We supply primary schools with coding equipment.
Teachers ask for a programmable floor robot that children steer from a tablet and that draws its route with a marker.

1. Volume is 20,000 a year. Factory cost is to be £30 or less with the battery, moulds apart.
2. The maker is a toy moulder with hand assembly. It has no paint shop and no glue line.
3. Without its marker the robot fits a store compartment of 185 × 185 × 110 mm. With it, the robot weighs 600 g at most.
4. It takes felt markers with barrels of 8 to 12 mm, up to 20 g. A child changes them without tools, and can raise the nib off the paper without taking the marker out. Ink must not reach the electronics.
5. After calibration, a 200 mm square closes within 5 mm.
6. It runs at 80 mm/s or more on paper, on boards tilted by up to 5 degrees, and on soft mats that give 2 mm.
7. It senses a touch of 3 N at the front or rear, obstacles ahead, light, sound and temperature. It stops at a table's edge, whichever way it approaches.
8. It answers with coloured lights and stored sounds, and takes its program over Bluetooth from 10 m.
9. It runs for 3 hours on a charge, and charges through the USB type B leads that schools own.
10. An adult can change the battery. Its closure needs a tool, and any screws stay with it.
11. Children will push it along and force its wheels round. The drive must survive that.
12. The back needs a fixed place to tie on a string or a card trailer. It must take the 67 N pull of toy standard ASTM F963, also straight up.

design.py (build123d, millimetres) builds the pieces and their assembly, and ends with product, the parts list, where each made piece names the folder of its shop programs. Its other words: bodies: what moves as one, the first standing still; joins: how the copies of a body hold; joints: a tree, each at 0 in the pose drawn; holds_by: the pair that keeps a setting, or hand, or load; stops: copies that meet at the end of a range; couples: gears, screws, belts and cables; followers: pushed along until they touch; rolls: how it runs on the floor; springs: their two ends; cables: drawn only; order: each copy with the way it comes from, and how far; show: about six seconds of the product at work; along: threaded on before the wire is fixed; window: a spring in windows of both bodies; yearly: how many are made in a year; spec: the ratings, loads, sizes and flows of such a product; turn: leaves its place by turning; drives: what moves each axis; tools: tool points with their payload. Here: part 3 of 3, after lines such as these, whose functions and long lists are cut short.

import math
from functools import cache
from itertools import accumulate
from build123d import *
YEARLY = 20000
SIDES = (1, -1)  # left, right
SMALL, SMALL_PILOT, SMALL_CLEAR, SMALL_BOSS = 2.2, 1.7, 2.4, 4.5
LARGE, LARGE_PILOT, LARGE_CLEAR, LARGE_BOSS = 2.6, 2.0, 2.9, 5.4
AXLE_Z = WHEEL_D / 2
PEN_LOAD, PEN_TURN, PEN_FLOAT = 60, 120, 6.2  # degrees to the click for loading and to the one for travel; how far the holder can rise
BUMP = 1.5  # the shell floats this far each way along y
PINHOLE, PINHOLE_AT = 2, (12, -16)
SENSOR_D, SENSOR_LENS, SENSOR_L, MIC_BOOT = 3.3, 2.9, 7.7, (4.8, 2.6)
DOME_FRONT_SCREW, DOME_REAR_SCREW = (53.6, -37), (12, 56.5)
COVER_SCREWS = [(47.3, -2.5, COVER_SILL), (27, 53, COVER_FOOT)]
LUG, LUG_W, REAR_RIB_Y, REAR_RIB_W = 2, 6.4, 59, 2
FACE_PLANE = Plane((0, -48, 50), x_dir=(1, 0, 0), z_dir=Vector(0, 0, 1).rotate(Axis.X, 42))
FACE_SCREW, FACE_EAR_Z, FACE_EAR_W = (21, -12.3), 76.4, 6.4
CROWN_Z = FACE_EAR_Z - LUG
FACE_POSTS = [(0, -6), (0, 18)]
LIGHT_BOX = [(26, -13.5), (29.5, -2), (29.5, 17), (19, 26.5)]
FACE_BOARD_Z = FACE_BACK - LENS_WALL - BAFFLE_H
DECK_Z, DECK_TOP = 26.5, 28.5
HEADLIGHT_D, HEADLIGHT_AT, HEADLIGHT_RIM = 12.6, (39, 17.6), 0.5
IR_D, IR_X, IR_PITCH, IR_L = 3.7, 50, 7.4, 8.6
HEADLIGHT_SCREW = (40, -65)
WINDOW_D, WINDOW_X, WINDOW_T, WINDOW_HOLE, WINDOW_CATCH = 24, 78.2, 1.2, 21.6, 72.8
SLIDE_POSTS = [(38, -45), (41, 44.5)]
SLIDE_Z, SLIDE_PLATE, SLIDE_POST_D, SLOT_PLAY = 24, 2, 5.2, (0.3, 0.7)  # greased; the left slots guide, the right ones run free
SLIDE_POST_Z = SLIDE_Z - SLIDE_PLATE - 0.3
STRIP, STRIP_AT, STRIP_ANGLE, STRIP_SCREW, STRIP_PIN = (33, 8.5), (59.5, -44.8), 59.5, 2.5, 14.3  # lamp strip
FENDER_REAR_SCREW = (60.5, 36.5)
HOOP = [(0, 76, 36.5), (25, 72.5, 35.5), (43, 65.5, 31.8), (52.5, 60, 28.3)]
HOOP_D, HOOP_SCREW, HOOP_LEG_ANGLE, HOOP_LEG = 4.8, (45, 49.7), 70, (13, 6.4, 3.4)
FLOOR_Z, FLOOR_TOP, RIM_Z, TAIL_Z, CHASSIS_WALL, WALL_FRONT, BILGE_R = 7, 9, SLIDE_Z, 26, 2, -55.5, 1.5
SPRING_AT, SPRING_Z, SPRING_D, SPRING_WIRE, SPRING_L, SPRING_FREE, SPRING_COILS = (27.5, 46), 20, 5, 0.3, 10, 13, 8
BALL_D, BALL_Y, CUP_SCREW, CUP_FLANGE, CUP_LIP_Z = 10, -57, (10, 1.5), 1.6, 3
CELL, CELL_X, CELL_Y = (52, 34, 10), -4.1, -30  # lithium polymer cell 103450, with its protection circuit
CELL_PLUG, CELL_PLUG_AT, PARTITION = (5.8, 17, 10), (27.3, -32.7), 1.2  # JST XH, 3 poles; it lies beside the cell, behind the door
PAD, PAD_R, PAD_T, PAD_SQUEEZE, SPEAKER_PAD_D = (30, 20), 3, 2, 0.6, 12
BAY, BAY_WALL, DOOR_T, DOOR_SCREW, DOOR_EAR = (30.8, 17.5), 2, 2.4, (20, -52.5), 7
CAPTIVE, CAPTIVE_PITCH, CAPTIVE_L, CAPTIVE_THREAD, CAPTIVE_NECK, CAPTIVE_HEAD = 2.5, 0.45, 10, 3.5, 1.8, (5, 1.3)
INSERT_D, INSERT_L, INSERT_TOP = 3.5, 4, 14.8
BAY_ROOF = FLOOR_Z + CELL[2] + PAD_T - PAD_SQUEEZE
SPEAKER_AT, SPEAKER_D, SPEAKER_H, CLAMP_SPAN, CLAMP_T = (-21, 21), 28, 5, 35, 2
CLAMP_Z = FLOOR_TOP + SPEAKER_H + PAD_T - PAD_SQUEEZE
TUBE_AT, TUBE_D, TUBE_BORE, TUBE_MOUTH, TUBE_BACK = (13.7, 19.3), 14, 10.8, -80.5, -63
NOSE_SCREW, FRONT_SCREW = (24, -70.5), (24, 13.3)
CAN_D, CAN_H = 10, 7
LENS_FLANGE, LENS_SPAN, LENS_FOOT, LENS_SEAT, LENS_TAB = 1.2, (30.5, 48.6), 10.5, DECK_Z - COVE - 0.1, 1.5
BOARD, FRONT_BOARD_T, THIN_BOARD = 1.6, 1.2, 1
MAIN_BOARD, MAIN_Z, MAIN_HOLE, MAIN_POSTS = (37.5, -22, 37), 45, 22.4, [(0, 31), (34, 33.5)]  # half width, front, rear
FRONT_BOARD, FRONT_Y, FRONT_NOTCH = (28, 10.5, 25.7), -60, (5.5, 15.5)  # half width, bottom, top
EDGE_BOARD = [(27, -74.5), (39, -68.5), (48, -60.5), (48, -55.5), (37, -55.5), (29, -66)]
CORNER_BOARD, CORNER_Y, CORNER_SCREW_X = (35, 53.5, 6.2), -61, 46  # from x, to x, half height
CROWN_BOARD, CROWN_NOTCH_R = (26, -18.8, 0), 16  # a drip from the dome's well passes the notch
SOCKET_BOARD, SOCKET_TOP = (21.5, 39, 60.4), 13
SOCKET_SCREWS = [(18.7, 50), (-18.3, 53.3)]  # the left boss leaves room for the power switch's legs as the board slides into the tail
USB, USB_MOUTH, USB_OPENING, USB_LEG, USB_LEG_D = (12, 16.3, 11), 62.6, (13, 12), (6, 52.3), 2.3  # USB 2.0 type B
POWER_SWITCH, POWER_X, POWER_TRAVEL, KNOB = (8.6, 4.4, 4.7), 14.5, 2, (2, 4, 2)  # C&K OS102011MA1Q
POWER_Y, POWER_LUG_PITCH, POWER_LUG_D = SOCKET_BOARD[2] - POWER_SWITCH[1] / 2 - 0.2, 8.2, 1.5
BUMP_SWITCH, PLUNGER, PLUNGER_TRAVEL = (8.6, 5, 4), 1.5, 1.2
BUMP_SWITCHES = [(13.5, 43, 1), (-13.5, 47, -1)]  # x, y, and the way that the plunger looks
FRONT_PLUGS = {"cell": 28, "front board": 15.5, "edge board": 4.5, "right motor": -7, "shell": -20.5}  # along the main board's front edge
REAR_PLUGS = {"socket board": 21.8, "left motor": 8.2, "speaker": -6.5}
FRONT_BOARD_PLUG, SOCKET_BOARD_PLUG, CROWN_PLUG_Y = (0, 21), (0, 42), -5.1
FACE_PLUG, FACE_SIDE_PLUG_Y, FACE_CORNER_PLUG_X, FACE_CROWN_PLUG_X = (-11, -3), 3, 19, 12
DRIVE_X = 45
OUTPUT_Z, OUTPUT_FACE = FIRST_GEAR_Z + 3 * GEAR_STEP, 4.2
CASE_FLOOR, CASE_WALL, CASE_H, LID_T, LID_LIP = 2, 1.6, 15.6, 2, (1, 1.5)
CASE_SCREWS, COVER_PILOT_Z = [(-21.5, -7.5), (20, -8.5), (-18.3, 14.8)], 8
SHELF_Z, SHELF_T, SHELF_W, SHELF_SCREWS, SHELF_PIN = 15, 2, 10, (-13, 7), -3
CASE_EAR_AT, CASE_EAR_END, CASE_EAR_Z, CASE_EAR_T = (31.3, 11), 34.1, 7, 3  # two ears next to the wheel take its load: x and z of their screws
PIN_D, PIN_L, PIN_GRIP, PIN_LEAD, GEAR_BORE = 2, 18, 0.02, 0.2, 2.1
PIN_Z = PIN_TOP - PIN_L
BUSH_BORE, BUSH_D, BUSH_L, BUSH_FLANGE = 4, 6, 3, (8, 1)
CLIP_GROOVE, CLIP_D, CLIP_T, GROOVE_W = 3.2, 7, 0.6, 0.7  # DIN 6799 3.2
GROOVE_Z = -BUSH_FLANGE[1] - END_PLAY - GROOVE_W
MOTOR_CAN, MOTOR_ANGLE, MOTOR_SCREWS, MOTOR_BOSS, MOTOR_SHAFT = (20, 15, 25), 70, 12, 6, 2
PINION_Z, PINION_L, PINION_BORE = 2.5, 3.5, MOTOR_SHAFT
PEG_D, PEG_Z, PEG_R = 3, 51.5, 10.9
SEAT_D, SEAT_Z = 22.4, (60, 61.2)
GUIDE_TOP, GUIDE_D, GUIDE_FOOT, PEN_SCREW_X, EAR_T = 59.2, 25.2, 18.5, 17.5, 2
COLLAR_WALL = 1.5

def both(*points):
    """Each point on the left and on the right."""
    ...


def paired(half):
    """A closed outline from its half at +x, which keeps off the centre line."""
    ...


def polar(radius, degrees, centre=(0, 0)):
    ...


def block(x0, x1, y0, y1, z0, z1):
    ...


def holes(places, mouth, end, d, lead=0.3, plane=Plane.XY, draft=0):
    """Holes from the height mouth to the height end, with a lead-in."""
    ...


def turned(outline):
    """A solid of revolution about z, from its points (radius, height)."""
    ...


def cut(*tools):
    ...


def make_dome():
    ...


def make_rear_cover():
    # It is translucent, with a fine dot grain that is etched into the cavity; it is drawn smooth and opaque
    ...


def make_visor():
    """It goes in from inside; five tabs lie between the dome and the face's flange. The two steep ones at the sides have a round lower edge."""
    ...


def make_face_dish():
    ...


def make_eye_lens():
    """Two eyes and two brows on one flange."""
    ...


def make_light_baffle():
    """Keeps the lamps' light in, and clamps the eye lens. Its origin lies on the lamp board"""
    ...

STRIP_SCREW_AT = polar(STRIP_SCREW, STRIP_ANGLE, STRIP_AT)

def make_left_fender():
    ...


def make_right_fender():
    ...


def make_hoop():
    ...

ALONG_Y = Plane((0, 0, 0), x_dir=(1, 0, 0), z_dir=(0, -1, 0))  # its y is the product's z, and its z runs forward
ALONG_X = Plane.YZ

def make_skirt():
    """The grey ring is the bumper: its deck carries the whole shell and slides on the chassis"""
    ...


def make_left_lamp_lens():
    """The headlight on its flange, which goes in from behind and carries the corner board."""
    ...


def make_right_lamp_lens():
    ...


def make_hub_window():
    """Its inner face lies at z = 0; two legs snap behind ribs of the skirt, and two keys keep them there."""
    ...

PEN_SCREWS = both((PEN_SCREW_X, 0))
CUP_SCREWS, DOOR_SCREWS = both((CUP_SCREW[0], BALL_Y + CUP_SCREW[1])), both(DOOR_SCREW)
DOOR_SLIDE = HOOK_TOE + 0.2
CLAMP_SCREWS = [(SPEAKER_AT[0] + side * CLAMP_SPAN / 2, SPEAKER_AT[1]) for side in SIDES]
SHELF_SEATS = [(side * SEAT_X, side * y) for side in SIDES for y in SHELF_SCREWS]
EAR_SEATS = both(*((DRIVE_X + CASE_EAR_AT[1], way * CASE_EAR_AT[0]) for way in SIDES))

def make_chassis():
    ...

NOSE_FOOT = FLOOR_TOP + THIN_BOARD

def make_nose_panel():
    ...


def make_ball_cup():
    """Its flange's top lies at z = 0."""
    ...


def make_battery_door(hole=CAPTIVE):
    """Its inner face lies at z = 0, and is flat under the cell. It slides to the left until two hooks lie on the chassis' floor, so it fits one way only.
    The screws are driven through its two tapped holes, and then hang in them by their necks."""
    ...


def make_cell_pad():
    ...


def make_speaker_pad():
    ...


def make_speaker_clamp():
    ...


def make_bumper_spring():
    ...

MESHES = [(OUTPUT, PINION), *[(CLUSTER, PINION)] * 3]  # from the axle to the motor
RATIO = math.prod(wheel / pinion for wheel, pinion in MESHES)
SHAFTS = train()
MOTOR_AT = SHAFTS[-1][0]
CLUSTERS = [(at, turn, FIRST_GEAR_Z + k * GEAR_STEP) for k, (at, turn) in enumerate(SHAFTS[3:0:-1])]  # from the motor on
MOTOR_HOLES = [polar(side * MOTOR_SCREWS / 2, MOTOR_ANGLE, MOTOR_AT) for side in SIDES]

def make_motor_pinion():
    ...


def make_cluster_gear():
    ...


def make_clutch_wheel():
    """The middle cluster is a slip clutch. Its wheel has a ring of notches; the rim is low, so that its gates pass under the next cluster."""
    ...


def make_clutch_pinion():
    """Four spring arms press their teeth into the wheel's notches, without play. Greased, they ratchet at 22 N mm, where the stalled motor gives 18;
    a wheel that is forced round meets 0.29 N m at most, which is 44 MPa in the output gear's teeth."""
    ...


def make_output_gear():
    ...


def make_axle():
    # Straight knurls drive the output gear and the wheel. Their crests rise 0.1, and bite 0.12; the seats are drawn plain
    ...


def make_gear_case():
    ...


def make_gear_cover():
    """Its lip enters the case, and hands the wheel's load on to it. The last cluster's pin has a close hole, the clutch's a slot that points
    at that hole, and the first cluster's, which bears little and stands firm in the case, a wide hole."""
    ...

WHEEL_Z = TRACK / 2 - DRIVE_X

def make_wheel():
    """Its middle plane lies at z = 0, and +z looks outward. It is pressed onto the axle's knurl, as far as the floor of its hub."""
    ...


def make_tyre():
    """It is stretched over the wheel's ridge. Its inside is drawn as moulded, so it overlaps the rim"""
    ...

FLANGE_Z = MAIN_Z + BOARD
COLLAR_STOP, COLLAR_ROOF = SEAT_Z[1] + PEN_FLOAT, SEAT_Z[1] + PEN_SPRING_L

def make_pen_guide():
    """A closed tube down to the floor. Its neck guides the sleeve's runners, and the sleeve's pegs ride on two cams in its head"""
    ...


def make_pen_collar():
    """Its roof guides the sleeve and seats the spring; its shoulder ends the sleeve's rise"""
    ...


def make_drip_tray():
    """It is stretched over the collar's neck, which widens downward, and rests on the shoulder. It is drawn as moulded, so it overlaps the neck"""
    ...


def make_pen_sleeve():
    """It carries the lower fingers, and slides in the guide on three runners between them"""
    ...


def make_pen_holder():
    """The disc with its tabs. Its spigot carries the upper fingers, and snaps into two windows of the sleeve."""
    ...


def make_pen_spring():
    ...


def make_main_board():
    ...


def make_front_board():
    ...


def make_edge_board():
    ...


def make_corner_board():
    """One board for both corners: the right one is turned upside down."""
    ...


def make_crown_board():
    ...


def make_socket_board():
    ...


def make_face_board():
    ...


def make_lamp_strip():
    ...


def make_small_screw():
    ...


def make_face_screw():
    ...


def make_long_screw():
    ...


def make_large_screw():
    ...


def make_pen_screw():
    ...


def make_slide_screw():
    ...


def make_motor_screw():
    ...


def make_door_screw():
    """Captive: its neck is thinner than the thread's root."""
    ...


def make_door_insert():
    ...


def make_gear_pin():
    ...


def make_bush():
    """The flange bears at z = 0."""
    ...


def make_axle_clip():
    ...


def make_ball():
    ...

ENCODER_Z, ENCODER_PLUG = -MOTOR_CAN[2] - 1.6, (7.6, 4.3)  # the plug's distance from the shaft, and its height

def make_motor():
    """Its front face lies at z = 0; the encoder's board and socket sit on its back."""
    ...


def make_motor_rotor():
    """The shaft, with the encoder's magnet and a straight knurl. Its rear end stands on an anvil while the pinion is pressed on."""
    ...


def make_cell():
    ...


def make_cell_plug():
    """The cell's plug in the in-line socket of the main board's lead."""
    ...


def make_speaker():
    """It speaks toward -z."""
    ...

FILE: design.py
def make_transducer():
    with BuildPart() as part:
        Cylinder(CAN_D / 2, CAN_H, align=(Align.CENTER, Align.CENTER, Align.MIN))
        chamfer(part.edges().group_by(Axis.Z)[-1], 0.4)
        with BuildSketch(Plane.XY.offset(CAN_H)):
            with GridLocations(1.5, 1.5, 5, 5):
                Rectangle(1.1, 1.1)
            Circle(CAN_D / 2 - 1, mode=Mode.INTERSECT)
        extrude(amount=-0.6, mode=Mode.SUBTRACT)
    return part.part


def sleeved_lamp(long):
    """A 3 mm lamp or phototransistor on a black sleeve that leaves only its dome free. Both are drawn as one, in one colour"""
    r = SENSOR_LENS / 2
    with BuildPart() as part:
        Cylinder(SENSOR_D / 2, long - r, align=(Align.CENTER, Align.CENTER, Align.MIN))
        with Locations((0, 0, long - r)):
            Sphere(r)
    return part.part


def make_infrared_emitter():
    return sleeved_lamp(IR_L)


def make_infrared_receiver():
    return sleeved_lamp(IR_L)


def make_light_sensor():
    return sleeved_lamp(SENSOR_L)


def make_microphone():
    """The capsule's rubber boot ends in a duct."""
    (wide, high), r = MIC_BOOT, SENSOR_D / 2
    with BuildPart() as part:
        add(turned([(0, 0), (wide / 2, 0), (wide / 2, high), (r, high + 0.5), (r, SENSOR_L), (0, SENSOR_L)]))
        cut(holes([(0, 0)], SENSOR_L, high, PINHOLE, 0))
    return part.part


def make_usb_socket():
    """Its mouth lies at y = 0 and looks toward +y; the sizes are those of USB 2.0 type B."""
    wide, long, high = USB
    with BuildPart() as part:
        add(block(-wide / 2, wide / 2, -long, 0, 0, high))
        with BuildSketch(ALONG_Y):
            with Locations((0, high / 2)):
                Polygon(*paired([(4.23, -3.89), (4.23, 2.4), (2.8, 3.89)]), align=None)
                Rectangle(5.6, 3.18, mode=Mode.SUBTRACT)
        extrude(amount=8.9, mode=Mode.SUBTRACT)
    return part.part


def switch_body(size, room):
    """A switch's case with the room for its moving part; it stands on z = 0 and works toward +y."""
    wide, deep, high = size
    with BuildPart() as part:
        Box(wide, deep, high, align=(Align.CENTER, Align.CENTER, Align.MIN))
        for half_wide, y0, y1, half_high in room:
            cut(block(-half_wide, half_wide, y0, y1, high / 2 - half_high, high / 2 + half_high))
    return part.part


def switch_knob(high, *steps):
    with BuildPart() as part:
        add([block(-half_wide, half_wide, y0, y1, high / 2 - half_high, high / 2 + half_high) for half_wide, y0, y1, half_high in steps])
    return part.part


def make_power_switch():
    return switch_body(POWER_SWITCH, [(2 + POWER_TRAVEL / 2, -1.05, 1.55, 1.55), (KNOB[0] / 2 + POWER_TRAVEL / 2 + 0.1, 1.5, 3, KNOB[2] / 2 + 0.1)])


def make_power_knob():
    return switch_knob(POWER_SWITCH[2], (2, -1, 1.5, 1.5), (KNOB[0] / 2, 1.5, POWER_SWITCH[1] / 2 + KNOB[1], KNOB[2] / 2))


def make_bump_switch():
    return switch_body(BUMP_SWITCH, [(2.05, -0.5 - PLUNGER_TRAVEL, 1.5, 1.35), (1.25, 1.5, 3, 0.85)])


def make_bump_plunger():
    return switch_knob(BUMP_SWITCH[2], (2, -0.5, 1.5, 1.3), (1.2, 1.5, BUMP_SWITCH[1] / 2 + PLUNGER, 0.8))


# ---- Where the copies stand

FACE = FACE_PLANE.location
DRIVES = [Rot(0, 0, turn) * ALONG_X.location * Pos(0, AXLE_Z, DRIVE_X) for turn in (0, 180)]  # left, right: one unit, turned half round
MOTOR = Pos(*MOTOR_AT) * Rot(0, 0, MOTOR_ANGLE)
CLUSTER_PLACES = [Pos(*centre, z) * Rot(0, 0, turn) for centre, turn, z in CLUSTERS]
FLIP = Rot(180, 0, 0)
STRIPS = [Pos(side * STRIP_AT[0], STRIP_AT[1], DECK_TOP) * Rot(0, 0, 90 - side * (90 - STRIP_ANGLE)) for side in SIDES]
CORNERS = [ALONG_Y.location * Pos(0, HEADLIGHT_AT[1], -CORNER_Y - THIN_BOARD) * Rot(0, 0, turn) for turn in (0, 180)]
SWITCH_PLACES = [Pos(x, y, SOCKET_TOP) * Rot(0, 0, 90 - 90 * way) for x, y, way in BUMP_SWITCHES]


def downward(places, z):
    return [Pos(x, y, z) for x, y in places]


def upward(places, z):
    return [Pos(x, y, z) * FLIP for x, y in places]


SCREWS = {
    "Small screw": {
        "ball cup": upward(CUP_SCREWS, FLOOR_Z - CUP_FLANGE),
        "speaker": downward(CLAMP_SCREWS, CLAMP_Z + CLAMP_T),
        "socket board": downward(SOCKET_SCREWS, SOCKET_TOP),
        "front board": [ALONG_Y.location * at for at in upward(both(FRONT_SCREW), -FRONT_Y - FRONT_BOARD_T)],
        "left case": [DRIVES[0] * at for at in upward(CASE_SCREWS, 0)],
        "right case": [DRIVES[1] * at for at in upward(CASE_SCREWS, 0)],
        "rear cover": [Pos(x, y, z - LUG) * FLIP for x, y, z in both(*COVER_SCREWS)],
        "face board": [FACE * at for at in upward(FACE_POSTS, FACE_BOARD_Z - THIN_BOARD)],
        "lamp lenses": upward(both(HEADLIGHT_SCREW), LENS_SEAT - LENS_TAB),
        **{f"{hand} corner": [at * Pos(CORNER_SCREW_X, 0) * FLIP] for hand, at in zip(("left", "right"), CORNERS)},
        "fender tails": upward(both(FENDER_REAR_SCREW), DECK_Z),
        "hoop": upward(both(HOOP_SCREW), DECK_Z),
    },
    "Face screw": {"face": upward(both(FACE_SCREW), CROWN_Z - BOARD)},
    "Long screw": {"nose": upward(both(NOSE_SCREW), FLOOR_Z), "fenders": upward(both(STRIP_SCREW_AT), DECK_Z)},
    "Large screw": {"drives": downward(SHELF_SEATS, SHELF_Z + SHELF_T) + downward(EAR_SEATS, SHELF_Z + CASE_EAR_T), "main board": downward(MAIN_POSTS, FLANGE_Z), "dome": upward(both(DOME_FRONT_SCREW), DECK_Z)},
    "Pen screw": {"pen": downward(PEN_SCREWS, FLANGE_Z + 2 * EAR_T), "dome": upward(both(DOME_REAR_SCREW), DECK_Z)},
    "Door screw": {"door": upward(DOOR_SCREWS, FLOOR_Z - DOOR_T)},
    "Slide screw": {"slides": upward(both(*SLIDE_POSTS), SLIDE_POST_Z)},
    "Motor screw": {f"{hand} motor": [drive * at for at in downward(MOTOR_HOLES, CASE_FLOOR)] for hand, drive in zip(("left", "right"), DRIVES)},
}


def screw_places(name):
    return [at for places in SCREWS[name].values() for at in places]


def screws(*wanted):
    """The copies that fasten those things."""
    return [f"{name}-{k + 1}" for name, uses in SCREWS.items() for k, use in enumerate(use for use, places in uses.items() for _ in places) if use in wanted]


if __name__ == "__main__":
    strip, window, spring, transducer = make_lamp_strip(), make_hub_window(), make_bumper_spring(), make_transducer()
    bump_switch, bump_plunger, insert, door_screw = make_bump_switch(), make_bump_plunger(), make_door_insert(), make_door_screw()
    gear_case, gear_cover, motor, rotor, pinion = make_gear_case(), make_gear_cover(), make_motor(), make_motor_rotor(), make_motor_pinion()
    cluster, output_gear, pin, bush, axle = make_cluster_gear(), make_output_gear(), make_gear_pin(), make_bush(), make_axle()
    clutch_wheel, clutch_pinion, wheel, tyre, clip = make_clutch_wheel(), make_clutch_pinion(), make_wheel(), make_tyre(), make_axle_clip()
    corner_board, emitter, receiver = make_corner_board(), make_infrared_emitter(), make_infrared_receiver()
    small_screw, face_screw, long_screw, large_screw = make_small_screw(), make_face_screw(), make_long_screw(), make_large_screw()
    pen_screw, slide_screw, motor_screw = make_pen_screw(), make_slide_screw(), make_motor_screw()
    assembly = Compound(children=[
        Location() * make_chassis(),  # Chassis-1
        Location() * make_skirt(),  # Skirt-1
        Location() * make_dome(),  # Dome-1
        Location() * make_rear_cover(),  # Rear cover-1
        FACE * make_visor(),  # Visor-1
        FACE * make_face_dish(),  # Face dish-1
        FACE * make_eye_lens(),  # Eye lens-1
        FACE * Pos(0, 0, FACE_BOARD_Z) * make_light_baffle(),  # Light baffle-1
        FACE * Pos(0, 0, FACE_BOARD_Z - THIN_BOARD) * make_face_board(),  # Face board-1
        Location() * make_left_fender(),  # Left fender-1
        Location() * make_right_fender(),  # Right fender-1
        *[at * strip for at in STRIPS],  # Lamp strip
        Location() * make_left_lamp_lens(),  # Left lamp lens-1
        Location() * make_right_lamp_lens(),  # Right lamp lens-1
        *[at * corner_board for at in CORNERS],  # Corner board
        *[at * Pos(IR_X, IR_PITCH / 2, THIN_BOARD) * emitter for at in CORNERS],  # Infrared emitter
        *[at * Pos(IR_X, -IR_PITCH / 2, THIN_BOARD) * receiver for at in CORNERS],  # Infrared receiver
        Pos(0, 0, CROWN_Z - BOARD) * make_crown_board(),  # Crown board-1
        Pos(*PINHOLE_AT, CROWN_Z) * make_light_sensor(),  # Light sensor-1
        Pos(-PINHOLE_AT[0], PINHOLE_AT[1], CROWN_Z) * make_microphone(),  # Microphone-1
        *[at * Pos(0, 0, WINDOW_X - WINDOW_T - DRIVE_X) * window for at in DRIVES],  # Hub window
        Location() * make_hoop(),  # Hoop-1
        *[Pos(x, y + SPRING_L / 2, SPRING_Z) * Rot(90, 0, 0) * spring for x, y in both(SPRING_AT)],  # Bumper spring
        Location() * make_nose_panel(),  # Nose panel-1
        ALONG_Y.location * Pos(0, 0, -FRONT_Y - FRONT_BOARD_T) * make_front_board(),  # Front board-1
        *[ALONG_Y.location * Pos(x, z, -FRONT_Y) * transducer for x, z in both(TUBE_AT)],  # Transducer
        Pos(0, 0, FLOOR_TOP) * make_edge_board(),  # Edge board-1
        Pos(0, BALL_Y, BALL_D / 2) * make_ball(),  # Ball-1
        Pos(0, BALL_Y, FLOOR_Z) * make_ball_cup(),  # Ball cup-1
        Pos(CELL_X, CELL_Y, FLOOR_Z) * make_cell(),  # Cell-1
        Pos(*CELL_PLUG_AT, FLOOR_Z) * make_cell_plug(),  # Cell plug-1
        Pos(CELL_X, CELL_Y, BAY_ROOF - PAD_T) * make_cell_pad(),  # Cell pad-1
        Pos(0, 0, FLOOR_Z) * make_battery_door(),  # Battery door-1
        *[at * insert for at in downward(DOOR_SCREWS, INSERT_TOP)],  # Door insert
        Pos(*SPEAKER_AT, FLOOR_TOP) * make_speaker(),  # Speaker-1
        Pos(*SPEAKER_AT, FLOOR_TOP + SPEAKER_H) * make_speaker_pad(),  # Speaker pad-1
        Pos(*SPEAKER_AT, CLAMP_Z) * make_speaker_clamp(),  # Speaker clamp-1
        Pos(0, 0, SOCKET_TOP - BOARD) * make_socket_board(),  # Socket board-1
        Pos(0, USB_MOUTH, SOCKET_TOP) * make_usb_socket(),  # USB socket-1
        Pos(POWER_X, POWER_Y, SOCKET_TOP) * make_power_switch(),  # Power switch-1
        Pos(POWER_X + POWER_TRAVEL / 2, POWER_Y, SOCKET_TOP) * make_power_knob(),  # Power knob-1
        *[at * bump_switch for at in SWITCH_PLACES],  # Bump switch
        *[at * bump_plunger for at in SWITCH_PLACES],  # Bump plunger
        Pos(0, 0, MAIN_Z) * make_main_board(),  # Main board-1
        Location() * make_pen_guide(),  # Pen guide-1
        Location() * make_pen_collar(),  # Pen collar-1
        Pos(0, 0, COLLAR_STOP + COLLAR_WALL) * make_drip_tray(),  # Drip tray-1
        Location() * make_pen_holder(),  # Pen holder-1
        Location() * make_pen_sleeve(),  # Pen sleeve-1
        Pos(0, 0, SEAT_Z[1]) * make_pen_spring(),  # Pen spring-1
        *[at * gear_case for at in DRIVES],  # Gear case
        *[at * gear_cover for at in DRIVES],  # Gear cover
        *[at * MOTOR * motor for at in DRIVES],  # Motor
        *[at * MOTOR * rotor for at in DRIVES],  # Motor rotor
        *[at * Pos(*MOTOR_AT, PINION_Z) * Rot(0, 0, SHAFTS[-1][1]) * pinion for at in DRIVES],  # Motor pinion
        *[at * place * cluster for at in DRIVES for place in CLUSTER_PLACES[::2]],  # Cluster gear
        *[at * CLUSTER_PLACES[1] * clutch_wheel for at in DRIVES],  # Clutch wheel
        *[at * CLUSTER_PLACES[1] * clutch_pinion for at in DRIVES],  # Clutch pinion
        *[at * Pos(*centre, PIN_Z) * pin for at in DRIVES for centre, _, _ in CLUSTERS],  # Gear pin
        *[at * Pos(0, 0, OUTPUT_Z) * output_gear for at in DRIVES],  # Output gear
        *[at * place * bush for at in DRIVES for place in (Location(), Pos(0, 0, CASE_H + LID_T) * FLIP)],  # Bush
        *[at * axle for at in DRIVES],  # Axle
        *[at * Pos(0, 0, WHEEL_Z) * wheel for at in DRIVES],  # Wheel
        *[at * Pos(0, 0, WHEEL_Z) * tyre for at in DRIVES],  # Tyre
        *[at * Pos(0, 0, GROOVE_Z + (GROOVE_W - CLIP_T) / 2) * clip for at in DRIVES],  # Axle clip
        *[at * small_screw for at in screw_places("Small screw")],  # Small screw
        *[at * face_screw for at in screw_places("Face screw")],  # Face screw
        *[at * long_screw for at in screw_places("Long screw")],  # Long screw
        *[at * large_screw for at in screw_places("Large screw")],  # Large screw
        *[at * pen_screw for at in screw_places("Pen screw")],  # Pen screw
        *[at * door_screw for at in screw_places("Door screw")],  # Door screw
        *[at * slide_screw for at in screw_places("Slide screw")],  # Slide screw
        *[at * motor_screw for at in screw_places("Motor screw")],  # Motor screw
    ])


# ---- The product

UP, DOWN, AHEAD, ASTERN, LEFT, RIGHT = [0, 0, 1], [0, 0, -1], [0, -1, 0], [0, 1, 0], [1, 0, 0], [-1, 0, 0]
HANDS = [(1, "left", LEFT, RIGHT), (2, "right", RIGHT, LEFT)]  # copy, name, outward, inward
BEHIND_FACE = list(-FACE_PLANE.z_dir)
WHITE, GREY, TEAL, OPAL, DARK, SMOKE = "#f1f1ee plastic", "#6b6d70 plastic", "#55a3ae plastic", "#e2e5f2 plastic", "#24263c plastic", "#b4b9c4 plastic"
GEARMOTOR = "brushed motor 130, 5 V 1.5 W, 6000 rpm, with knurled shaft and two-channel Hall encoder"
MOTOR_RPM, MOTOR_RATED, MOTOR_STALL, MESH_EFFICIENCY = 4500, 0.0005, 0.002, 0.9  # under load; N m
SLIDE_SWITCH, PUSH_SWITCH = "slide switch SPDT 12 V 0.1 A, right angle", "detector switch 12 V 50 mA, side push, 0.3 N, trips at 0.3 mm"


def at_wheel(torque):
    return round(torque * RATIO * MESH_EFFICIENCY ** len(MESHES), 2)


def made(name, material, finish, **more):
    return {name: {"folder": name.lower().replace(" ", "_"), "material": material, "finish": finish, **more}}


def put(copies, way=None, travel=20, **more):
    return {"put": [copies] if isinstance(copies, str) else copies, **({"from": way, "travel": travel} if way else {}), **more}


def point(at, *local):
    return [round(v, 3) for v in (at * Pos(*local)).position]


def lead(*points, signals=0, wire=0.8, across=(1, 0, 0), body="chassis"):
    """A red and a black core, and beside them the bundle of signal cores, through points: place, direction, and the body if it is another.
    At the last point they lie side by side along "across". The signal cores are drawn as one, and the boards' plugs are left off"""
    rows, across, after = [], Vector(across), Vector(points[-1][1]).normalized()
    for at, way, *other in points[::-1]:
        way = Vector(way).normalized()
        across, after = (across - (way + after) * across.dot(way) / (1 + way.dot(after))).normalized(), way
        rows.insert(0, (other[0] if other else body, Vector(at), way, across))
    cores = [("red", wire, -(wire + signals) / 2), ("black", wire, (wire - signals) / 2), ("white", signals, wire)]
    listed = lambda vector: [round(v, 2) for v in vector]
    return [{"d": d, "finish": f"{colour} plastic", "through": [[on, listed(at + side * shift), listed(way)] for on, at, way, side in rows]} for colour, d, shift in cores if d]


def into_main_board(plug):
    """The last bend of a cable, up round the main board's edge and into its plug."""
    x, edge, out = (FRONT_PLUGS[plug], MAIN_BOARD[1], -1) if plug in FRONT_PLUGS else (REAR_PLUGS[plug], MAIN_BOARD[2], 1)
    return [((x, edge + 6.5 * out, FLANGE_Z - 5), UP), ((x, edge, FLANGE_Z + 1.5), (0, -out, 0))]


def cell_plug_end(way):
    return CELL_PLUG_AT[0], CELL_PLUG_AT[1] + way * CELL_PLUG[1] / 2, FLOOR_Z + 4.5


def motor_plug(k):
    return point(DRIVES[k] * MOTOR, ENCODER_PLUG[0], 0, ENCODER_Z - ENCODER_PLUG[1])


def fender_lead(k):
    side = SIDES[k]
    return lead(
        (point(FACE, side * (LIGHT_BOX[1][0] - 1), FACE_SIDE_PLUG_Y, FACE_BOARD_Z - THIN_BOARD - 1.5), (side, 0, 0)),
        ((side * 38, -45, 36), (side * 0.4, -0.8, -0.45)),
        ((side * 41.5, -56.5, DECK_TOP + 2.5), AHEAD),
        ((side * 47, -62, DECK_TOP + 2.5), (side, 0, 0)),
        (point(STRIPS[k], -STRIP[0] / 2, 0, THIN_BOARD + 1.5), (*polar(1, 90 - side * (90 - STRIP_ANGLE)), 0)),
        signals=0.8, across=(0, -1, 0), body="shell",
    )


def corner_lead(k):
    side, (_, low) = SIDES[k], LIGHT_BOX[0]
    return lead(
        (point(FACE, side * FACE_CORNER_PLUG_X, low + 1, FACE_BOARD_Z - THIN_BOARD - 1.5), list(-FACE_PLANE.y_dir)),
        ((side * 22, -53.5, 23), (side * 0.6, -0.1, -1)),
        ((side * 29.5, -55, 18), (side, -0.4, -0.2)),
        (point(CORNERS[k], CORNER_BOARD[0] + 1, 0, -1.5), (side, -0.3, 0)),
        signals=1.1, across=UP, body="shell",
    )


def drive_steps(k, hand, outward, inward):
    return [
        {"group": f"{hand} axle", "steps": [put(f"Axle-{k}"), put(f"Output gear-{k}", inward)]},
        {"group": f"{hand} cover", "steps": [put(f"Gear cover-{k}"), put(f"Bush-{2 * k}", outward)]},
        {"group": f"{hand} wheel", "steps": [put(f"Wheel-{k}"), put(f"Tyre-{k}", outward)]},
        {"group": f"{hand} drive", "steps": [
            put(f"Gear case-{k}"),
            put(f"Bush-{2 * k - 1}", inward),
            put([f"Gear pin-{3 * k - n}" for n in range(3)], outward),
            put([f"Motor-{k}", f"Motor rotor-{k}"], inward),
            put(screws(f"{hand} motor"), outward),
            put(f"Motor pinion-{k}", outward),
            *[put(gear, outward) for gear in (f"Cluster gear-{2 * k - 1}", f"Clutch wheel-{k}", f"Clutch pinion-{k}", f"Cluster gear-{2 * k}")],
            put(f"@{hand} axle", outward),
            put(f"@{hand} cover", outward, 30),
            put(screws(f"{hand} case"), inward),
            put(f"@{hand} wheel", outward),
            put(f"Axle clip-{k}", path=[[0, -3.2 * outward[0], 0], [4 * inward[0], 0, 0], [0, 0, 30]]),
        ]},
    ]


def gear_bodies(k, hand):
    return {
        f"{hand} wheel": [f"{name}-{k}" for name in ("Wheel", "Tyre", "Axle", "Output gear", "Axle clip")],
        f"{hand} gear 1": [f"Cluster gear-{2 * k - 1}"],
        f"{hand} gear 2": [f"Clutch wheel-{k}", f"Clutch pinion-{k}"],  # they turn as one until the clutch slips
        f"{hand} gear 3": [f"Cluster gear-{2 * k}"],
        f"{hand} rotor": [f"Motor rotor-{k}", f"Motor pinion-{k}"],
    }


def shaft_names(hand):
    return [f"{hand} {name}" for name in ("wheel", "gear 3", "gear 2", "gear 1", "rotor")]


def gear_couples(k, hand):
    names = shaft_names(hand)
    wheels = [f"Output gear-{k}", f"Cluster gear-{2 * k}", f"Clutch wheel-{k}", f"Cluster gear-{2 * k - 1}"]
    pinions = [f"Cluster gear-{2 * k}", f"Clutch pinion-{k}", f"Cluster gear-{2 * k - 1}", f"Motor pinion-{k}"]
    return [{"follows": names[n + 1], "drive": names[n], "ratio": -wheel / pinion, "between": [pinions[n], wheels[n]]} for n, (wheel, pinion) in enumerate(MESHES)]


product = {
    "name": "Loti-Bot floor drawing robot",
    "yearly": YEARLY,
    "pieces": {
        **made("Chassis", "ABS", GREY), **made("Skirt", "ABS", GREY), **made("Nose panel", "ABS", GREY), **made("Battery door", "ABS", GREY),
        **made("Dome", "PC", WHITE), **made("Hoop", "PC", WHITE), **made("Face dish", "ABS", DARK), **made("Light baffle", "ABS", WHITE),
        **made("Rear cover", "PC", TEAL), **made("Hub window", "PC", "#04667c clear plastic"), **made("Visor", "PC", "clear"), **made("Eye lens", "PC", OPAL),
        **made("Left fender", "PC", OPAL), **made("Right fender", "PC", OPAL), **made("Left lamp lens", "PC", OPAL), **made("Right lamp lens", "PC", OPAL),
        **made("Pen holder", "acetal (POM)", WHITE), **made("Pen sleeve", "acetal (POM)", WHITE), **made("Pen guide", "ABS", WHITE), **made("Pen collar", "ABS", WHITE), **made("Drip tray", "TPE", TEAL),
        **made("Gear case", "ABS", GREY), **made("Gear cover", "ABS", GREY), **made("Wheel", "ABS", WHITE), **made("Tyre", "TPE", TEAL),
        **made("Cluster gear", "acetal (POM)", WHITE), **made("Output gear", "acetal (POM)", WHITE), **made("Motor pinion", "brass C360", "brass"),
        **made("Clutch wheel", "acetal (POM)", WHITE), **made("Clutch pinion", "acetal (POM)", WHITE, flexible=True),  # its four arms are springs
        **made("Axle", "free-cutting steel 11SMnPb30", "steel"), **made("Bumper spring", "stainless steel 304", "steel"), **made("Pen spring", "stainless steel 304", "steel"),
        **made("Ball cup", "acetal (POM)", WHITE), **made("Speaker clamp", "ABS", GREY), **made("Cell pad", "foam", "black rubber"), **made("Speaker pad", "foam", "black rubber"),
        **{name: entry for board in ("Main board", "Front board", "Edge board", "Socket board", "Face board", "Corner board", "Crown board", "Lamp strip") for name, entry in made(board, "FR4", "green plastic").items()},
        "Motor": {"bought": GEARMOTOR, "finish": "zinc steel", "material": "steel", "grams": 20, "threads": [{"male": False, "d": 2, "pitch": 0.4, "from": [x, 0, 0], "to": [x, 0, -3]} for x, _ in both((MOTOR_SCREWS / 2, 0))]},
        "Motor rotor": {"bought": GEARMOTOR, "finish": "steel", "material": "steel", "grams": 1.6},
        "Bush": {"bought": f"flanged sintered bronze bush {BUSH_BORE} x {BUSH_D} x {BUSH_L}, oil filled", "finish": "bronze", "material": "sintered bronze", "grams": 0.5},
        "Gear pin": {"bought": f"ISO2338 {PIN_D}x{PIN_L}"},
        "Axle clip": {"bought": f"DIN6799 {CLIP_GROOVE}"},
        "Ball": {"bought": f"BALL {BALL_D}"},
        "Cell": {"bought": "lithium polymer cell 103450, 3.7 V 2000 mAh, 2 C (4 A), with protection circuit and thermistor", "finish": "aluminium", "grams": 40},
        "Cell plug": {"bought": "JST XH plug and in-line socket, 3 poles, 3 A", "finish": "white plastic", "grams": 1},
        "Speaker": {"bought": "speaker 28 mm, 8 ohm 1 W", "finish": "black plastic", "grams": 7},
        "Transducer": {"bought": "ultrasonic transducer 40 kHz, 10 mm", "finish": "black plastic", "grams": 0.8},
        "Infrared emitter": {"bought": "infrared diode 3 mm, 940 nm, 20 mA, in a black sleeve", "finish": SMOKE, "grams": 0.15},
        "Infrared receiver": {"bought": "infrared phototransistor 3 mm, in a black sleeve", "finish": SMOKE, "grams": 0.15},
        "Light sensor": {"bought": "ambient light phototransistor 3 mm, in a black sleeve", "finish": SMOKE, "grams": 0.15},
        "Microphone": {"bought": "electret microphone 4 mm, with rubber boot", "finish": "black plastic", "grams": 0.2},
        "USB socket": {"bought": "USB-B socket, right angle, 5 V 1.5 A", "finish": "steel", "grams": 3.5},
        "Power switch": {"bought": SLIDE_SWITCH, "finish": "steel", "grams": 0.4},
        "Power knob": {"bought": SLIDE_SWITCH, "finish": "black plastic", "grams": 0.1},
        "Bump switch": {"bought": PUSH_SWITCH, "finish": "black plastic", "grams": 0.3},
        "Bump plunger": {"bought": PUSH_SWITCH, "finish": "white plastic", "grams": 0.05},
        "Small screw": {"bought": f"TAPPING {SMALL}x6.5"},
        "Face screw": {"bought": f"TAPPING {SMALL}x8"},
        "Long screw": {"bought": f"TAPPING {SMALL}x9.5"},
        "Large screw": {"bought": f"TAPPING {LARGE}x8"},
        "Pen screw": {"bought": f"TAPPING {LARGE}x12"},
        "Door screw": {"bought": f"captive screw M{CAPTIVE} x {CAPTIVE_L}, necked, low head", "finish": "zinc steel", "material": "steel", "grams": 0.45, "threads": [{"male": True, "d": CAPTIVE, "pitch": CAPTIVE_PITCH, "from": [0, 0, CAPTIVE_THREAD - CAPTIVE_L], "to": [0, 0, -CAPTIVE_L]}]},
        "Door insert": {"bought": f"INSERT M{CAPTIVE}x{INSERT_L}"},
        "Slide screw": {"bought": f"washer-head screw for plastics {LARGE} x 6.5", "finish": "zinc steel", "material": "steel", "grams": 0.6, "threads": [{"male": True, "d": LARGE, "pitch": -1.17, "from": [0, 0, 0], "to": [0, 0, -6.5]}]},
        "Motor screw": {"bought": "ISO7045 M2x4"},  # with a locking patch, which the standard's name leaves out
    },

    "bodies": {
        "chassis": ["Chassis-1"],
        "shell": [
            *(f"{name}-1" for name in ("Skirt", "Dome", "Rear cover", "Visor", "Face dish", "Eye lens", "Light baffle", "Face board", "Left fender", "Right fender", "Left lamp lens", "Right lamp lens", "Hoop")),
            *(f"{name}-{k}" for name in ("Lamp strip", "Hub window", "Corner board", "Infrared emitter", "Infrared receiver") for k in (1, 2)),
            "Crown board-1", "Light sensor-1", "Microphone-1",
            *screws("rear cover", "face", "face board", "lamp lenses", "left corner", "right corner", "fender tails", "hoop", "fenders", "dome", "slides"),
        ],
        **gear_bodies(1, "left"),
        **gear_bodies(2, "right"),
        "pen": ["Pen holder-1", "Pen sleeve-1"],
        "ball": ["Ball-1"],
        "knob": ["Power knob-1"],
        "front plunger": ["Bump plunger-2"],
        "rear plunger": ["Bump plunger-1"],
    },
    "joins": [
        *([f"{a}-{k}", f"{b}-{k}", "press"] for k in (1, 2) for a, b in (("Motor pinion", "Motor rotor"), ("Output gear", "Axle"), ("Wheel", "Axle"), ("Tyre", "Wheel"))),
        *([f"Gear pin-{3 * k - n}", f"Gear case-{k}", "press"] for k in (1, 2) for n in range(3)),
        *([f"Clutch pinion-{k}", f"Clutch wheel-{k}", "clamp"] for k in (1, 2)),
        *([f"Bush-{2 * k - n}", f"{seat}-{k}", "press"] for k in (1, 2) for n, seat in enumerate(("Gear cover", "Gear case"))),
        *([f"Hub window-{k}", "Skirt-1", "snap"] for k in (1, 2)),
        *([f"Transducer-{k}", "Front board-1", "solder"] for k in (1, 2)),
        *([f"Infrared {part}-{k}", f"Corner board-{k}", "solder"] for part in ("emitter", "receiver") for k in (1, 2)),
        *([part, "Crown board-1", "solder"] for part in ("Light sensor-1", "Microphone-1")),
        *([part, "Socket board-1", "solder"] for part in ("USB socket-1", "Power switch-1", "Bump switch-1", "Bump switch-2")),
        *([f"Door insert-{k}", "Chassis-1", "press"] for k in (1, 2)),
        ["Pen holder-1", "Pen sleeve-1", "snap"],
        ["Drip tray-1", "Pen collar-1", "press"],
        ["Cell pad-1", "Chassis-1", "glue"],
        ["Speaker pad-1", "Speaker-1", "glue"],
    ],
    "joints": [
        *({"name": name, "type": "hinge", "on": "chassis", "moves": name, "at": point(DRIVES[k - 1], *centre, OUTPUT_Z), "axis": LEFT} for k, hand, _, _ in HANDS for name, (centre, _) in zip(shaft_names(hand), SHAFTS)),
        {"name": "pen", "type": "turn-slide", "on": "chassis", "moves": "pen", "at": [0, 0, PEG_Z], "axis": UP, "range": {"turn": [0, PEN_TURN], "slide": [0, PEN_FLOAT]}, "holds_by": ["Pen sleeve-1", "Pen guide-1"]},
        {"name": "bumper", "type": "slide", "on": "chassis", "moves": "shell", "at": [0, 0, SLIDE_Z], "axis": ASTERN, "range": [-BUMP, BUMP]},
        # The ball rolls every way; it is given the one axis of a straight run
        {"name": "ball", "type": "hinge", "on": "chassis", "moves": "ball", "at": [0, BALL_Y, BALL_D / 2], "axis": LEFT},
        {"name": "power", "type": "slide", "on": "chassis", "moves": "knob", "at": [POWER_X, POWER_Y, SOCKET_TOP + POWER_SWITCH[2] / 2], "axis": LEFT, "range": [-POWER_TRAVEL, 0], "holds_by": ["Power knob-1", "Power switch-1"]},
        *({"name": name, "type": "slide", "on": "chassis", "moves": name, "at": [x, y, SOCKET_TOP + BUMP_SWITCH[2] / 2], "axis": [0, way, 0], "range": [-PLUNGER_TRAVEL, 0]} for name, (x, y, way) in zip(("rear plunger", "front plunger"), BUMP_SWITCHES)),
    ],
    "stops": [
        *({"joint": "bumper", "at": end, "between": ["Skirt-1", "Chassis-1"]} for end in (-BUMP, BUMP)),
        *({"joint": "pen.turn", "at": end, "between": ["Pen sleeve-1", "Pen guide-1"]} for end in (0, PEN_TURN)),
        {"joint": "pen.slide", "at": PEN_FLOAT, "between": ["Pen sleeve-1", "Pen collar-1"]},
    ],
    "couples": [*gear_couples(1, "left"), *gear_couples(2, "right")],
    "followers": [
        *({"joint": name, "between": [f"Bump plunger-{k + 1}", "Skirt-1"], "toward": 1} for k, name in enumerate(("rear plunger", "front plunger"))),
        {"joint": "pen.slide", "between": ["Pen sleeve-1", "Pen guide-1"], "toward": -1},
    ],
    "springs": [
        *({"copy": f"Bumper spring-{k + 1}", "from": ["chassis", [x, y + SPRING_L / 2, SPRING_Z]], "to": ["shell", [x, y - SPRING_L / 2, SPRING_Z]], "window": True} for k, (x, y) in enumerate(both(SPRING_AT))),
        {"copy": "Pen spring-1", "from": ["chassis", [0, 0, COLLAR_ROOF]], "to": ["pen", [0, 0, SEAT_Z[1]]]},
    ],
    "rolls": {"along": AHEAD, "wheels": [["left wheel", "Tyre-1"], ["right wheel", "Tyre-2"], ["ball", "Ball-1"]]},
    "drives": [{"joint": f"{hand} wheel", "by": [f"Motor-{k}", f"Motor rotor-{k}"], "rated": at_wheel(MOTOR_RATED), "peak": at_wheel(MOTOR_STALL), "speed": round(6 * MOTOR_RPM / RATIO), "brake": False} for k, hand, _, _ in HANDS],
    "tools": [{"on": "Pen holder-1", "at": [0, 0, 0], "payload_kg": 0.02}],
    # Rails: the cell gives 3.7 V, 4 A, behind its own protection circuit and a plug of 3 A. It is charged at 0.5 A, watched by its
    # thermistor, from the 5 V of the USB socket, which has a fuse of 1 A. The slide switch works a MOSFET that cuts all but the charger;
    # the product has no stop button. A step-up converter makes 5.2 V, 1.2 A, for the colour lamps (0.4 A), the amplifier (0.2 A) and,
    # behind a diode and a 12 V clamp, the motors (0.3 A each at stall, on a TB6612 of 1.2 A, which brakes by shorting the windings).
    # A step-down converter makes 3.3 V, 0.6 A, for the radio module, headlights, encoders and sensors. All at once they take 2.9 A
    # from a half-full cell, which leaves the radio module 3.1 V; under 3.6 V the controller dims the lamps.
    # Leads: each motor's carries its encoder; the front board's the range finder; the edge board's three floor sensors and the
    # thermistor; the socket board's USB power, slide switch, bump switches, rear infrared pair and two floor sensors. The shell's
    # goes to the face board, and on to the fender lamps, the corner boards (headlight, infrared pair) and the crown board
    # (light sensor, microphone).
    "cables": [
        *lead(((CELL_X + CELL[0] / 2, CELL_Y - 15.5, FLOOR_Z + 4.5), LEFT), (cell_plug_end(-1), ASTERN), wire=1.3, signals=0.8, across=UP),
        *lead((cell_plug_end(1), ASTERN), ((CELL_PLUG_AT[0], -17.5, BAY_ROOF), UP), ((29, -27.5, 27.5), AHEAD), ((29, -35, 34.5), UP), ((28.5, -30.5, 45.5), (0, 0.7, 0.7)), ((FRONT_PLUGS["cell"], MAIN_BOARD[1], FLANGE_Z + 3), ASTERN), wire=1.3, signals=0.8),
        *lead(((FRONT_BOARD_PLUG[0], FRONT_Y + FRONT_BOARD_T + 1, FRONT_BOARD_PLUG[1]), ASTERN), ((7, -43, 24), (0.6, 1, 0.3)), *into_main_board("front board"), signals=1.3),
        *lead(((0, EDGE_BOARD[-1][1] - 1, NOSE_FOOT + 1.5), ASTERN), ((-1, -58.5, 13.3), (-0.3, 1, 0.3)), ((-5.5, -52.5, 19.5), (-0.4, 0.45, 1)), ((-4, -43, 25), (0.45, 1, 0.3)), *into_main_board("edge board"), signals=1.7),
        *lead((motor_plug(1), LEFT), ((-7.5, -29, 37), (0, -1, 0)), ((-7.2, -34.5, 42.5), UP), ((FRONT_PLUGS["right motor"], -28.5, FLANGE_Z + 1.5), ASTERN), into_main_board("right motor")[1], signals=1.5),
        *lead((motor_plug(0), RIGHT), ((8, 29, 36.5), (0, 1, -0.2)), ((8.2, 37.5, 35.5), ASTERN), *into_main_board("left motor"), signals=1.5),
        *lead(((*SOCKET_BOARD_PLUG, SOCKET_TOP + 1), UP), ((4.5, 39.5, 24), (0.7, -0.3, 0.7)), ((17, 39.5, 31), (0.7, 0.3, 0.55)), *into_main_board("socket board"), wire=1, signals=2),
        *lead(((SPEAKER_AT[0] + 5, SPEAKER_AT[1] + 9, FLOOR_TOP + 2.6), UP), ((-9, 34, 28), (0.4, 0.4, 1)), *into_main_board("speaker")),
        *lead(  # a loop over the main board lets the shell be lifted off before it is unplugged
            (point(FACE, *FACE_PLUG, FACE_BOARD_Z - THIN_BOARD - 1), BEHIND_FACE, "shell"), ((-15, -37, 27), (-0.8, 0.1, -0.6)), ((-25, -35.5, 26), (-0.8, 0.15, 0.55)),
            ((-39, -27, 44), (-0.3, 0.3, 1)), ((-40, -10, 60), (0, 1, 0.35)), ((-32, 4, 62), LEFT), ((-24, -8, 57), (-0.1, -1, -0.3)),
            ((-32, -27.5, 47), (-0.2, -0.4, -1)), ((-27, -31.5, 36.5), LEFT), *into_main_board("shell"), signals=2,
        ),
        *lead(
            (point(FACE, FACE_CROWN_PLUG_X, LIGHT_BOX[-1][1] - 1, FACE_BOARD_Z - THIN_BOARD - 1.5), list(FACE_PLANE.y_dir)), ((23, -13, 63), (1, 0.35, 0.15)), ((32.5, -8, 67), (0, 0.7, 0.7)),
            ((CROWN_BOARD[0] - 1, CROWN_PLUG_Y, CROWN_Z - BOARD - 1.5), RIGHT), signals=1.1, across=ASTERN, body="shell",
        ),
        *corner_lead(0),
        *corner_lead(1),
        *fender_lead(0),
        *fender_lead(1),
    ],
    "order": [
        *drive_steps(*HANDS[0]),
        *drive_steps(*HANDS[1]),
        {"group": "range finder", "steps": [put("Front board-1"), put(["Transducer-1", "Transducer-2"], AHEAD)]},
        {"group": "nose", "steps": [put("Nose panel-1"), put("@range finder", ASTERN), put(screws("front board"), ASTERN)]},
        {"group": "sockets", "steps": [put("Socket board-1"), put("USB socket-1", UP), put(["Power switch-1", "Power knob-1"], UP), *(put([f"Bump switch-{k}", f"Bump plunger-{k}"], UP) for k in (1, 2))]},
        {"group": "face", "steps": [put("Face dish-1"), *(put(copy, BEHIND_FACE) for copy in ("Eye lens-1", "Light baffle-1", "Face board-1", screws("face board")))]},
        {"group": "crown", "steps": [put("Crown board-1"), put(["Light sensor-1", "Microphone-1"], UP)]},
        *({"group": f"{hand} corner", "steps": [
            put(f"Corner board-{k}"), put([f"Infrared emitter-{k}", f"Infrared receiver-{k}"], AHEAD), put(f"{hand.title()} lamp lens-1", AHEAD), put(screws(f"{hand} corner"), ASTERN),
        ]} for k, hand, _, _ in HANDS),
        {"group": "dome", "steps": [
            put("Dome-1"),
            put("Visor-1", path=[[2.5 * v for v in BEHIND_FACE], [0, 0, -70]]),
            put("@face", path=[[2.5 * v for v in BEHIND_FACE], [0, 0, -70]]),
            put("@crown", path=[[0, 0, -2.5], [0, 10, 0], [0, 0, -60]]),
            put(screws("face"), DOWN, 60),
            put("Rear cover-1", UP, 60),
            put(screws("rear cover"), DOWN, 40),
        ]},
        {"group": "shell", "steps": [
            put("Skirt-1"),
            *(put(f"@{hand} corner", path=[[0, 6, 0], [0, 0, -25]]) for _, hand, _, _ in HANDS),
            put(screws("lamp lenses"), DOWN),
            *(put(f"Hub window-{k}", outward, 10) for k, _, outward, _ in HANDS),
            put("Hoop-1", UP),
            put(screws("hoop"), DOWN),
            put(["Lamp strip-1", "Lamp strip-2"], UP),
            put("@dome", UP, 40),
            put(screws("dome"), DOWN),
            put(["Left fender-1", "Right fender-1"], UP, 60),
            put(screws("fenders", "fender tails"), DOWN),
        ]},
        put("Chassis-1"), put(["Door insert-1", "Door insert-2"], UP),
        put("Ball-1", DOWN), put("Ball cup-1", DOWN), put(screws("ball cup"), DOWN),
        put("Edge board-1", UP), put("@nose", UP, 30), put(screws("nose"), DOWN),
        put("@sockets", path=[[0, -3.8, 0], [0, 0, 40]]), put(screws("socket board"), UP),
        put("Speaker-1", UP, 40), put("Speaker pad-1", UP, 40), put("Speaker clamp-1", UP, 40), put(screws("speaker"), UP),
        put("@left drive", UP, 50), put("@right drive", UP, 50), put(screws("drives"), UP, 40),
        put("Main board-1", UP), put(screws("main board"), UP),
        put("Pen guide-1", UP, 50), put("Pen sleeve-1", UP, 50), put("Pen spring-1", UP, 30), put("Pen collar-1", UP, 40), put(screws("pen"), UP), put("Drip tray-1", UP, 30), put("Pen holder-1", UP, 40),
        put(["Bumper spring-1", "Bumper spring-2"], UP, 30),
        put("@shell", UP, 90), put(screws("slides"), DOWN),
        put("Cell pad-1", DOWN), put("Cell-1", DOWN), put("Cell plug-1", DOWN), put("Battery door-1", path=[[-DOOR_SLIDE, 0, 0], [0, 0, -20]]), put(screws("door"), DOWN),
    ],
    "show": [
        {"light": True, "move": {"pen.turn": PEN_TURN}, "seconds": 0.8},
        {"move": {"pen.turn": 0}, "seconds": 0.8},
        {"move": {"roll": 180}, "seconds": 1.9},
        {"move": {"bumper": BUMP}, "seconds": 0.3},
        {"move": {"bumper": 0}, "seconds": 0.3},
        {"move": {"roll": 0}, "seconds": 1.9},
    ],
    # The hoop is pulled with the 67 N of the toy standard ASTM F963.
    "spec": {"loads": [{"on": "Hoop-1", "newtons": 67, "way": UP, "at": list(HOOP[0])}], "grams": 503, "size": [158, 165, 90], "volts": 3.7, "watts": 2.2, "run_hours": 3},
}
